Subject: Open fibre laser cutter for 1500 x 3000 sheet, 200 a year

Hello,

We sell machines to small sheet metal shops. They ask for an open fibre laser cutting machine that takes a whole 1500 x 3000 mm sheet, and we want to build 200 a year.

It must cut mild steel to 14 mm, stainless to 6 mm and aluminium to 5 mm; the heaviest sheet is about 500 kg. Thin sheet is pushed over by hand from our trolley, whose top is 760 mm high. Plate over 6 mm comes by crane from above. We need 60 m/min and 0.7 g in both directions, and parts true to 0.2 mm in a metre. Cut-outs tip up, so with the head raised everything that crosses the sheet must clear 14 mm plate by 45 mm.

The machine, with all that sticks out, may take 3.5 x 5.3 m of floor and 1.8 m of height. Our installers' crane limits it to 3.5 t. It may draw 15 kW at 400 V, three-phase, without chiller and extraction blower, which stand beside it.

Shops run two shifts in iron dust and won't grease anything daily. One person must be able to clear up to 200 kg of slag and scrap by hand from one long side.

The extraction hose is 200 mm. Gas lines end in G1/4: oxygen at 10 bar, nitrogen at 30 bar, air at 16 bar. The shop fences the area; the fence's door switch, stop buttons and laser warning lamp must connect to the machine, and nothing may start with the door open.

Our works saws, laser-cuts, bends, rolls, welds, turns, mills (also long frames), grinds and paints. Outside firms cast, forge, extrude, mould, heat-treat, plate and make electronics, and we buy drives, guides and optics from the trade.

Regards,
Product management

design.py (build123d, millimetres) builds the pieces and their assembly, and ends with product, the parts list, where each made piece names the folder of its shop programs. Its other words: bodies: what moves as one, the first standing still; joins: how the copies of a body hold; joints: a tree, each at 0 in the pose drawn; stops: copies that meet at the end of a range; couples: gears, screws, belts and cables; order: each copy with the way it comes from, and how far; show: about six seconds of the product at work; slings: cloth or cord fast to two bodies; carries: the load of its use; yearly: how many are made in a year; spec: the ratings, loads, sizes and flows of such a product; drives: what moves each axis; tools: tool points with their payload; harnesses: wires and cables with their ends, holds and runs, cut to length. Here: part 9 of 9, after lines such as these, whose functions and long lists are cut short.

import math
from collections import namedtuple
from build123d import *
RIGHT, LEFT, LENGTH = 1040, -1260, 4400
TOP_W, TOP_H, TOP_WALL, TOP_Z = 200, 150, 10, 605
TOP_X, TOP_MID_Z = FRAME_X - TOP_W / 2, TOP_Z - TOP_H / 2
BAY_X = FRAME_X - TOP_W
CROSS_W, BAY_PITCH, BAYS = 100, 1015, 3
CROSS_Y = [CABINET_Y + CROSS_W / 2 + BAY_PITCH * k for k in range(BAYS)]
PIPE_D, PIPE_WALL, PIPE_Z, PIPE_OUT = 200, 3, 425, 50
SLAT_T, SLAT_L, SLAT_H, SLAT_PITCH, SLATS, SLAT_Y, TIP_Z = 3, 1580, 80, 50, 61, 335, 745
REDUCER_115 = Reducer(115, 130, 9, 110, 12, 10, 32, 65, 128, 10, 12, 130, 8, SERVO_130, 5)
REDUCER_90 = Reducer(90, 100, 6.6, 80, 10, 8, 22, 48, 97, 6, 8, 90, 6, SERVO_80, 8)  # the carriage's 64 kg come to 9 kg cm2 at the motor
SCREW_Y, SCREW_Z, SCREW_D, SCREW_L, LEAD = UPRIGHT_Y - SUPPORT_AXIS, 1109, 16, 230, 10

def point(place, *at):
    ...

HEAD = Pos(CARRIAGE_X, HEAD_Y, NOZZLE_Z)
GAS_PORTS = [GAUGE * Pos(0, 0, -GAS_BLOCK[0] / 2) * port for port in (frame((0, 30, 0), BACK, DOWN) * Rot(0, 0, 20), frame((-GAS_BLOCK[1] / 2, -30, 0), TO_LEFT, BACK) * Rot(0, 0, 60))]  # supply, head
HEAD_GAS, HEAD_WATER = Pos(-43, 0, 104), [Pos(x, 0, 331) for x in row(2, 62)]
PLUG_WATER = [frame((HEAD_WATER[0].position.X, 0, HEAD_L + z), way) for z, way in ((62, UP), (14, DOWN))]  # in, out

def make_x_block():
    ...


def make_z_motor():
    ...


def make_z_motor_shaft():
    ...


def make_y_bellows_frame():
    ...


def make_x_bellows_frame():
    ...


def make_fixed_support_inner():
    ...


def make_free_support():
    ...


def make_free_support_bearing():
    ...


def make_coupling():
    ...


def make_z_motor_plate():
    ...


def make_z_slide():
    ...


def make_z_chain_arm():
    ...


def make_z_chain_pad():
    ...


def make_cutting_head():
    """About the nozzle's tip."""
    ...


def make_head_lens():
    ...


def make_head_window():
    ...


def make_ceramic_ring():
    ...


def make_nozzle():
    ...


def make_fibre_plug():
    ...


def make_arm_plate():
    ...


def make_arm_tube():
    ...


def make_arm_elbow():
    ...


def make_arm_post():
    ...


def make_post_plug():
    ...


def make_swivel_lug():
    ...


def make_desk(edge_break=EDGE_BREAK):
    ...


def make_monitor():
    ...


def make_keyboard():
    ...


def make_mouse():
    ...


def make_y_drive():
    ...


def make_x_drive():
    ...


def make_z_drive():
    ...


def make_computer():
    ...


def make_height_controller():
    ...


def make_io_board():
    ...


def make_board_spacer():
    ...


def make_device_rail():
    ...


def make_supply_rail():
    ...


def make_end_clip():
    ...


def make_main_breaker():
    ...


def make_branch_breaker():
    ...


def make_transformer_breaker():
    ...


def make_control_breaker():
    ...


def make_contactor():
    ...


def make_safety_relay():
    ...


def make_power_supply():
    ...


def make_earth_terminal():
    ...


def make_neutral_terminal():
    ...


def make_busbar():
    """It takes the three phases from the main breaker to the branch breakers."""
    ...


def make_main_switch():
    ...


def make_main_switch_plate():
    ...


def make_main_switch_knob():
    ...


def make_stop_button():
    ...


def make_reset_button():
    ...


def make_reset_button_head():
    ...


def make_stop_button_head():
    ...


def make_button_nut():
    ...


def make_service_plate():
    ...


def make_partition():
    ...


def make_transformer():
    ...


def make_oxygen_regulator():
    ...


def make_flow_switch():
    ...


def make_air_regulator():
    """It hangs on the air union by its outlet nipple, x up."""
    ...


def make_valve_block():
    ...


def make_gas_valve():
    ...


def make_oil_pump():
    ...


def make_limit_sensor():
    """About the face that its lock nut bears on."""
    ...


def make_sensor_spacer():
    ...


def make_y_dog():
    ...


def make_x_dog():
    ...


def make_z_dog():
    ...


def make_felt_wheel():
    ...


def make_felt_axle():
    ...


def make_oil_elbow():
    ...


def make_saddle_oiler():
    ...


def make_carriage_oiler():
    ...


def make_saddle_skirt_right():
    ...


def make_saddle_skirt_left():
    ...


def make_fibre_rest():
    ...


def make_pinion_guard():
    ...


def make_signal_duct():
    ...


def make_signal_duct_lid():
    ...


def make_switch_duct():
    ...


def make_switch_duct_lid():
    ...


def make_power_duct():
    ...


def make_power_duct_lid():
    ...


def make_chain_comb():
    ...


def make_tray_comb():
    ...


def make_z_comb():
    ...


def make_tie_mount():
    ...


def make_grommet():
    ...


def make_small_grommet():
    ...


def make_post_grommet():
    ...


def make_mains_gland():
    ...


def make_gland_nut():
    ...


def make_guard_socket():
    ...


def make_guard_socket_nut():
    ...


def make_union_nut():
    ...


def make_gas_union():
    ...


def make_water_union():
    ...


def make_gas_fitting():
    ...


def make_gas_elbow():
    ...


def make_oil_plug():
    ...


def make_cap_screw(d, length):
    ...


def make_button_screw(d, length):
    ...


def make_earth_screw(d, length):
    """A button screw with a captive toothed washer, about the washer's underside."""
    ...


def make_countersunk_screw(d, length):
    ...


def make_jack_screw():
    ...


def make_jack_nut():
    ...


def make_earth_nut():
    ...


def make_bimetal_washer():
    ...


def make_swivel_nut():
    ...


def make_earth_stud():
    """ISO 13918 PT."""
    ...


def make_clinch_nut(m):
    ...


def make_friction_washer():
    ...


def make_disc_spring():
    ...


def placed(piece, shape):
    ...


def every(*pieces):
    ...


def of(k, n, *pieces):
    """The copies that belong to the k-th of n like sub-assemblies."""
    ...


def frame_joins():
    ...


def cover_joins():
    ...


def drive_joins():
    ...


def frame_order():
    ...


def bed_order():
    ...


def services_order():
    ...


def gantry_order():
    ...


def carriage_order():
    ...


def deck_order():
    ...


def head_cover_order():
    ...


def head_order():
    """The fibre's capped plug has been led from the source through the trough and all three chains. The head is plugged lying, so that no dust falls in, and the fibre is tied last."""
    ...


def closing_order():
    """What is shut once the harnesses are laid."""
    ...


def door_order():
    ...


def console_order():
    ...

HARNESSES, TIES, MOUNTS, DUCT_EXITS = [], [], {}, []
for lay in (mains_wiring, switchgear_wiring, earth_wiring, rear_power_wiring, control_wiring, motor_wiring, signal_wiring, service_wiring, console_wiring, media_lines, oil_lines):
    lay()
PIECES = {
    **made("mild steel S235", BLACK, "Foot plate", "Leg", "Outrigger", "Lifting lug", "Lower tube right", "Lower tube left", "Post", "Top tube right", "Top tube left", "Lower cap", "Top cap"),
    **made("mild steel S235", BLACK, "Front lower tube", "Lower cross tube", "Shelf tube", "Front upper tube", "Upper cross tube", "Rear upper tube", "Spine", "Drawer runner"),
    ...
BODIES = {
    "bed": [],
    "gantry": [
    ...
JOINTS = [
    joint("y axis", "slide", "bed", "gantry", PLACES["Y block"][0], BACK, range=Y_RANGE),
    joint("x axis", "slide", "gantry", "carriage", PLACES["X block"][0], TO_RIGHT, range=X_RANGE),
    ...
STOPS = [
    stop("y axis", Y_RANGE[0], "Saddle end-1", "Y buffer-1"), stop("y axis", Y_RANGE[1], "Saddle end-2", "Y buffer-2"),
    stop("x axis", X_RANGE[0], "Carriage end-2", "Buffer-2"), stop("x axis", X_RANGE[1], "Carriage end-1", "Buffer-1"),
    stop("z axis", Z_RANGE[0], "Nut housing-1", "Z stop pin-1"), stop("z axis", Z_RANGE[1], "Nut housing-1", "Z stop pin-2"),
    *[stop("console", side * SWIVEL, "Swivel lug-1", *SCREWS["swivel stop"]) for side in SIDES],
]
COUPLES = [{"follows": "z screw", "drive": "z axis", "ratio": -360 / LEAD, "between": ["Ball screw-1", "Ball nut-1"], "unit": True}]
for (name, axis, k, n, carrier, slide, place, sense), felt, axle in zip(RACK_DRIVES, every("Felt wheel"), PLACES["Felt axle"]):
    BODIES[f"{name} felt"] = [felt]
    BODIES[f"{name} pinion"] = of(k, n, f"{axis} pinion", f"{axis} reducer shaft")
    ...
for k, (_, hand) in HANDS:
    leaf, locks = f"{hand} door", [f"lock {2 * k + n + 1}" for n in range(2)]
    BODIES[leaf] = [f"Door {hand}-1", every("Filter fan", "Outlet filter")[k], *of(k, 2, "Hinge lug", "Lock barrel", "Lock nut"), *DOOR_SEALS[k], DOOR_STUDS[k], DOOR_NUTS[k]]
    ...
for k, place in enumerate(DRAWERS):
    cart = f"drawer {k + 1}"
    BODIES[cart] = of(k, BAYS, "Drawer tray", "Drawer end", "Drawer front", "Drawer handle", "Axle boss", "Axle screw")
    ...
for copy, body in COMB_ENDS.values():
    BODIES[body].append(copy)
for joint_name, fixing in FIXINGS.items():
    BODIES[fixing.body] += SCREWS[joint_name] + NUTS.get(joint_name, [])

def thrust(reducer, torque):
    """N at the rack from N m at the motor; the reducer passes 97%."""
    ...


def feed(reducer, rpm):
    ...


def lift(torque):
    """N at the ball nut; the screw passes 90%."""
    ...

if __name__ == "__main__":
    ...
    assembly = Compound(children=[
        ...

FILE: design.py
        *placed("Fixed support inner", make_fixed_support_inner()),  # Fixed support inner
        *placed("Free support", make_free_support()),  # Free support
        *placed("Free support bearing", make_free_support_bearing()),  # Free support bearing
        *placed("Coupling", make_coupling()),  # Coupling
        *placed("Z motor plate", make_z_motor_plate()),  # Z motor plate
        *placed("Z motor", make_z_motor()),  # Z motor
        *placed("Z motor shaft", make_z_motor_shaft()),  # Z motor shaft
        *placed("Z slide", make_z_slide()),  # Z slide
        *placed("Z chain arm", make_z_chain_arm()),  # Z chain arm
        *placed("Z chain pad", make_z_chain_pad()),  # Z chain pad
        *placed("Cutting head", make_cutting_head()),  # Cutting head
        *placed("Head lens", make_head_lens()),  # Head lens
        *placed("Head window", make_head_window()),  # Head window
        *placed("Ceramic ring", make_ceramic_ring()),  # Ceramic ring
        *placed("Nozzle", make_nozzle()),  # Nozzle
        *placed("Fibre plug", make_fibre_plug()),  # Fibre plug
        *placed("Arm plate", make_arm_plate()),  # Arm plate
        *placed("Arm tube", make_arm_tube()),  # Arm tube
        *placed("Arm elbow", make_arm_elbow()),  # Arm elbow
        *placed("Arm post", make_arm_post()),  # Arm post
        *placed("Post plug", make_post_plug()),  # Post plug
        *placed("Friction washer", make_friction_washer()),  # Friction washer
        *placed("Disc spring", make_disc_spring()),  # Disc spring
        *placed("Swivel nut", make_swivel_nut()),  # Swivel nut
        *placed("Swivel lug", make_swivel_lug()),  # Swivel lug
        *placed("Desk", make_desk()),  # Desk
        *placed("Monitor", make_monitor()),  # Monitor
        *placed("Keyboard", make_keyboard()),  # Keyboard
        *placed("Mouse", make_mouse()),  # Mouse
        *placed("Y drive", make_y_drive()),  # Y drive
        *placed("X drive", make_x_drive()),  # X drive
        *placed("Z drive", make_z_drive()),  # Z drive
        *placed("Computer", make_computer()),  # Computer
        *placed("Height controller", make_height_controller()),  # Height controller
        *placed("IO board", make_io_board()),  # IO board
        *placed("Device rail", make_device_rail()),  # Device rail
        *placed("Supply rail", make_supply_rail()),  # Supply rail
        *placed("Busbar", make_busbar()),  # Busbar
        *placed("Main switch", make_main_switch()),  # Main switch
        *placed("Main switch plate", make_main_switch_plate()),  # Main switch plate
        *placed("Main switch knob", make_main_switch_knob()),  # Main switch knob
        *placed("Stop button", make_stop_button()),  # Stop button
        *placed("Stop button head", make_stop_button_head()),  # Stop button head
        *placed("Stop button nut", make_button_nut()),  # Stop button nut
        *placed("Reset button", make_reset_button()),  # Reset button
        *placed("Reset button head", make_reset_button_head()),  # Reset button head
        *placed("Reset button nut", make_button_nut()),  # Reset button nut
        *placed("Service plate", make_service_plate()),  # Service plate
        *placed("Partition", make_partition()),  # Partition
        *placed("Transformer", make_transformer()),  # Transformer
        *placed("Oxygen regulator", make_oxygen_regulator()),  # Oxygen regulator
        *placed("Valve block", make_valve_block()),  # Valve block
        *placed("Gas valve", make_gas_valve()),  # Gas valve
        *placed("Oil pump", make_oil_pump()),  # Oil pump
        *placed("Flow switch", make_flow_switch()),  # Flow switch
        *placed("Air regulator", make_air_regulator()),  # Air regulator
        *placed("Limit sensor", make_limit_sensor()),  # Limit sensor
        *placed("Sensor spacer", make_sensor_spacer()),  # Sensor spacer
        *placed("Y dog", make_y_dog()),  # Y dog
        *placed("X dog", make_x_dog()),  # X dog
        *placed("Z dog", make_z_dog()),  # Z dog
        *placed("Felt axle", make_felt_axle()),  # Felt axle
        *placed("Felt wheel", make_felt_wheel()),  # Felt wheel
        *placed("Oil elbow", make_oil_elbow()),  # Oil elbow
        *placed("Saddle oiler", make_saddle_oiler()),  # Saddle oiler
        *placed("Carriage oiler", make_carriage_oiler()),  # Carriage oiler
        *placed("Saddle skirt right", make_saddle_skirt_right()),  # Saddle skirt right
        *placed("Saddle skirt left", make_saddle_skirt_left()),  # Saddle skirt left
        *placed("Fibre rest", make_fibre_rest()),  # Fibre rest
        *placed("Pinion guard", make_pinion_guard()),  # Pinion guard
        *placed("Signal duct", make_signal_duct()),  # Signal duct
        *placed("Signal duct lid", make_signal_duct_lid()),  # Signal duct lid
        *placed("Switch duct", make_switch_duct()),  # Switch duct
        *placed("Switch duct lid", make_switch_duct_lid()),  # Switch duct lid
        *placed("Power duct", make_power_duct()),  # Power duct
        *placed("Power duct lid", make_power_duct_lid()),  # Power duct lid
        *placed("Chain comb", make_chain_comb()),  # Chain comb
        *placed("Tray comb", make_tray_comb()),  # Tray comb
        *placed("Z comb", make_z_comb()),  # Z comb
        *placed("Tie mount", make_tie_mount()),  # Tie mount
        *placed("Grommet", make_grommet()),  # Grommet
        *placed("Small grommet", make_small_grommet()),  # Small grommet
        *placed("Post grommet", make_post_grommet()),  # Post grommet
        *placed("Mains gland", make_mains_gland()),  # Mains gland
        *placed("Gland nut", make_gland_nut()),  # Gland nut
        *placed("Guard socket", make_guard_socket()),  # Guard socket
        *placed("Guard socket nut", make_guard_socket_nut()),  # Guard socket nut
        *placed("Water union", make_water_union()),  # Water union
        *placed("Gas union", make_gas_union()),  # Gas union
        *placed("Union nut", make_union_nut()),  # Union nut
        *placed("Gas fitting", make_gas_fitting()),  # Gas fitting
        *placed("Gas elbow", make_gas_elbow()),  # Gas elbow
        *placed("Oil plug", make_oil_plug()),  # Oil plug
        *placed("End clip", make_end_clip()),  # End clip
        *placed("Main breaker", make_main_breaker()),  # Main breaker
        *placed("Branch breaker", make_branch_breaker()),  # Branch breaker
        *placed("Transformer breaker", make_transformer_breaker()),  # Transformer breaker
        *placed("Control breaker", make_control_breaker()),  # Control breaker
        *placed("Contactor", make_contactor()),  # Contactor
        *placed("Safety relay", make_safety_relay()),  # Safety relay
        *placed("Power supply", make_power_supply()),  # Power supply
        *placed("Earth terminal", make_earth_terminal()),  # Earth terminal
        *placed("Neutral terminal", make_neutral_terminal()),  # Neutral terminal
        *placed("Board spacer", make_board_spacer()),  # Board spacer
        *placed("X block", make_x_block()),  # X block
        *placed("Jack screw", make_jack_screw()),  # Jack screw
        *placed("Jack nut", make_jack_nut()),  # Jack nut
        *placed("Earth nut", make_earth_nut()),  # Earth nut
        *placed("Bimetal washer", make_bimetal_washer()),  # Bimetal washer
        *placed("Earth stud", make_earth_stud()),  # Earth stud

        *placed("Clinch nut", make_clinch_nut(4)),  # Clinch nut
        *placed("Large clinch nut", make_clinch_nut(6)),  # Large clinch nut
        *placed("Y bellows frame", make_y_bellows_frame()),  # Y bellows frame
        *placed("X bellows frame", make_x_bellows_frame()),  # X bellows frame
        *placed("Button screw M4x6", make_button_screw(4, 6)),  # Button screw M4x6
        *placed("Button screw M4x8", make_button_screw(4, 8)),  # Button screw M4x8
        *placed("Button screw M4x10", make_button_screw(4, 10)),  # Button screw M4x10
        *placed("Button screw M4x16", make_button_screw(4, 16)),  # Button screw M4x16
        *placed("Button screw M4x35", make_button_screw(4, 35)),  # Button screw M4x35
        *placed("Button screw M5x10", make_button_screw(5, 10)),  # Button screw M5x10
        *placed("Button screw M5x12", make_button_screw(5, 12)),  # Button screw M5x12
        *placed("Button screw M5x16", make_button_screw(5, 16)),  # Button screw M5x16
        *placed("Earth screw M6x8", make_earth_screw(6, 8)),  # Earth screw M6x8
        *placed("Button screw M6x12", make_button_screw(6, 12)),  # Button screw M6x12
        *placed("Earth screw M6x12", make_earth_screw(6, 12)),  # Earth screw M6x12
        *placed("Button screw M6x16", make_button_screw(6, 16)),  # Button screw M6x16
        *placed("Button screw M6x45", make_button_screw(6, 45)),  # Button screw M6x45
        *placed("Black button screw M4x8", make_button_screw(4, 8)),  # Black button screw M4x8
        *placed("Black button screw M5x8", make_button_screw(5, 8)),  # Black button screw M5x8
        *placed("Black button screw M5x12", make_button_screw(5, 12)),  # Black button screw M5x12
        *placed("Cap screw M4x12", make_cap_screw(4, 12)),  # Cap screw M4x12
        *placed("Cap screw M4x20", make_cap_screw(4, 20)),  # Cap screw M4x20
        *placed("Cap screw M4x25", make_cap_screw(4, 25)),  # Cap screw M4x25
        *placed("Cap screw M5x8", make_cap_screw(5, 8)),  # Cap screw M5x8
        *placed("Cap screw M5x12", make_cap_screw(5, 12)),  # Cap screw M5x12
        *placed("Cap screw M5x16", make_cap_screw(5, 16)),  # Cap screw M5x16
        *placed("Cap screw M5x20", make_cap_screw(5, 20)),  # Cap screw M5x20
        *placed("Cap screw M6x10", make_cap_screw(6, 10)),  # Cap screw M6x10
        *placed("Cap screw M6x16", make_cap_screw(6, 16)),  # Cap screw M6x16
        *placed("Cap screw M6x20", make_cap_screw(6, 20)),  # Cap screw M6x20
        *placed("Cap screw M6x25", make_cap_screw(6, 25)),  # Cap screw M6x25
        *placed("Cap screw M6x30", make_cap_screw(6, 30)),  # Cap screw M6x30
        *placed("Cap screw M6x35", make_cap_screw(6, 35)),  # Cap screw M6x35
        *placed("Cap screw M6x45", make_cap_screw(6, 45)),  # Cap screw M6x45
        *placed("Cap screw M6x50", make_cap_screw(6, 50)),  # Cap screw M6x50
        *placed("Cap screw M8x12", make_cap_screw(8, 12)),  # Cap screw M8x12
        *placed("Cap screw M8x16", make_cap_screw(8, 16)),  # Cap screw M8x16
        *placed("Cap screw M8x20", make_cap_screw(8, 20)),  # Cap screw M8x20
        *placed("Cap screw M8x25", make_cap_screw(8, 25)),  # Cap screw M8x25
        *placed("Cap screw M8x30", make_cap_screw(8, 30)),  # Cap screw M8x30
        *placed("Cap screw M8x35", make_cap_screw(8, 35)),  # Cap screw M8x35
        *placed("Cap screw M10x35", make_cap_screw(10, 35)),  # Cap screw M10x35
        *placed("Cap screw M12x30", make_cap_screw(12, 30)),  # Cap screw M12x30
        *placed("Cap screw M12x45", make_cap_screw(12, 45)),  # Cap screw M12x45
        *placed("Countersunk screw M4x8", make_countersunk_screw(4, 8)),  # Countersunk screw M4x8
        *placed("Countersunk screw M4x10", make_countersunk_screw(4, 10)),  # Countersunk screw M4x10
    ])

product = {
    "name": "Open fibre laser sheet cutter 1500 x 3000, 1.5 kW",
    "yearly": 200,
    "pieces": PIECES,
    "bodies": BODIES,
    "joins": frame_joins() + cover_joins() + drive_joins(),
    "joints": JOINTS,
    "stops": STOPS,
    "couples": COUPLES,
    "drives": [
        *[{"joint": "y axis", "by": of(k, 2, "Y motor", "Y motor shaft"), "rated": thrust(REDUCER_115, 7.16), "peak": thrust(REDUCER_115, 21.5), "speed": feed(REDUCER_115, 2000), "brake": False} for k in range(2)],
        {"joint": "x axis", "by": ["X motor-1", "X motor shaft-1"], "rated": thrust(REDUCER_90, 2.39), "peak": thrust(REDUCER_90, 7.2), "speed": feed(REDUCER_90, 3000), "brake": False},
        {"joint": "z axis", "by": ["Z motor-1", "Z motor shaft-1"], "rated": lift(1.27), "peak": lift(3.8), "speed": 3000 / 60 * LEAD, "brake": True},
    ],
    "tools": [
        {"on": "Nozzle-1", "at": list(HEAD.position), "payload_kg": 1},  # fibre plug and hoses
        {"on": "Slat-31", "at": [0, SLAT_Y + 30 * SLAT_PITCH, TIP_Z], "payload_kg": 570},
    ],
    "slings": [[copy, "bed", "gantry"] for copy in every("Y bellows front", "Y bellows rear")] + [[copy, "gantry", "carriage"] for copy in every("X bellows right", "X bellows left")],
    "carries": [{"on": every("Slat"), "newtons": 5600}],
    # Supplies
    #   400 V three-phase, 19 A: from the rear gland through main switch and main breaker to two branch breakers (source, Y drives) and the transformer's, set to its 5 A
    #   230 V, 7.8 A: transformer, its secondary earthed; one control breaker for the X and Z drives, one for the power supply
    #   24 V, 9.7 A: power supply; computer, the drives' logic and the I/O board, whose three fuses guard all that hangs on it
    # Loads
    #   Laser source: contactor 1; 4 x 2.5 and a control cable from the I/O board in the channels; its fibre runs through all three chains
    #   Y motors: Y drives behind contactor 2; 4 x 1.5 screened and encoder cables through the Y chain
    #   X and Z motors, Z brake: their drives behind contactor 3; 4 x 0.75 and 6 x 0.75 screened and encoder cables through the Y and X chains
    #   Limit sensors: inputs of the I/O board; 3 x 0.25. Head: height controller; coax and focus cable through all three chains
    #   Gas valves, oil pump: relays of the I/O board; 2 x 0.5. Oxygen regulator: 0 to 10 V; 3 x 0.25 screened
    #   Monitor: I/O board and computer; 2 x 0.5, HDMI and USB through the console arm. Fan: I/O board; 2 x 0.5 over the right door's hinge
    #   Two stop buttons: both contacts of each to the safety relay; 4 x 0.5. Only the reset button starts it again; 2 x 0.5
    #   Guard socket: the fence's door switch or light curtain and its stop buttons, in series on two channels of the safety relay, and its laser warning lamp; 6 x 0.25. Unplugged, nothing starts
    #   Safety relay: drops the three contactors and watches their mirror contacts; also cuts each drive's torque (2 x 0.5) and the source's safety input (4 x 0.5)
    #   Flow switch in the head's return water: closes the source's interlock; 2 x 0.5 beside the fibre. The chiller's own contact plugs in through the hatch
    #   Earth: 6 mm2 to cabinet and frame, and through the Y and X chains to gantry and carriage; 2.5 mm2 over each door's hinge
    "harnesses": [harness.sheet() for harness in HARNESSES],
    "order": frame_order() + bed_order() + services_order() + gantry_order() + carriage_order() + deck_order() + head_cover_order() + console_order() + head_order() + closing_order() + door_order(),
    "show": [
        {"move": {"y axis": 400, "x axis": 50}, "seconds": 1},
        {"move": {"z axis": -50}, "seconds": 0.4},
        {"move": {"x axis": 850}, "seconds": 1},
        {"move": {"y axis": 1500}, "seconds": 1.5},
        {"move": {"x axis": 50}, "seconds": 1},
        {"move": {"y axis": 400}, "seconds": 1.5},
        {"move": {"z axis": 40}, "seconds": 0.4},
        {"move": {"y axis": 0, "x axis": 0, "z axis": 0}, "seconds": 1},
    ],
    "spec": {
        "grams": 3000000,
        "volts": 400,
        "watts": 13000,
        "size": [2990, 4685, 1570],
        "work": [  # the travels that lie inside the limit switches
            {"drive": "y axis", "by": "motor", "out": "y axis", "travel": 3000, "newtons": 1500, "rated": 2 * thrust(REDUCER_115, 7.16)},
            {"drive": "x axis", "by": "motor", "out": "x axis", "travel": 1500, "newtons": 280, "rated": thrust(REDUCER_90, 2.39)},
            {"drive": "z axis", "by": "motor", "out": "z axis", "travel": 120, "newtons": 170, "rated": lift(1.27)},
        ],
        "loads": [{"in": "Valve block-1", "bar": 30}, {"in": "Gas block-1", "bar": 30}],
        "flows": [
            {"of": "nitrogen", "bar": 30, "in": list(point(GAS_PORTS[0], 0, 0, -2)), "out": list(point(GAS_PORTS[1], 0, 0, -2)), "bore": 4},
            {"of": "nitrogen", "bar": 30, "in": list(point(HEAD * HEAD_GAS, 0, 0, -2)), "out": list(point(HEAD, 0, 0, 1)), "bore": 1.2},
            *[{"of": "water", "bar": 4, "in": list(point(HEAD * inlet, 0, 0, -2)), "out": list(point(HEAD * outlet, 0, 0, -2)), "bore": 2.5} for inlet, outlet in (HEAD_WATER, PLUG_WATER)],
            {"of": "air", "bar": 0.03, "in": [BAY_X + TOP_WALL / 2, CROSS_Y[-1] + BAY_PITCH / 2, TOP_MID_Z], "out": [0, LENGTH + PIPE_OUT - 5, PIPE_Z], "bore": 45},  # fume; a fan that stands apart sucks it, so the pressure is below the room's
        ],
        "mates": [
            ["Rail pad right-1", "rail bed 30"], ["Rail pad left-1", "rail bed 30"], ["Beam-1", "rail bed 25"], ["Upright plate-1", "rail bed 15"],
            ["Saddle right-1", "square block 30 table"], ["Top plate-1", "square block 25 table"], ["Z slide-1", "square block 15 table"],
            ["Y reducer plate-1", "planetary square 115 mount"], ["X reducer plate-1", "planetary square 90 mount"], ["Z motor plate-1", "servo 60 input"],
            ["Nut housing-1", "nut housing 16"], ["Upright plate-1", "BK 12 base"], ["Valve block-1", "G1/4 port"], ["Desk-1", "VESA 100"],
        ],
    },
}
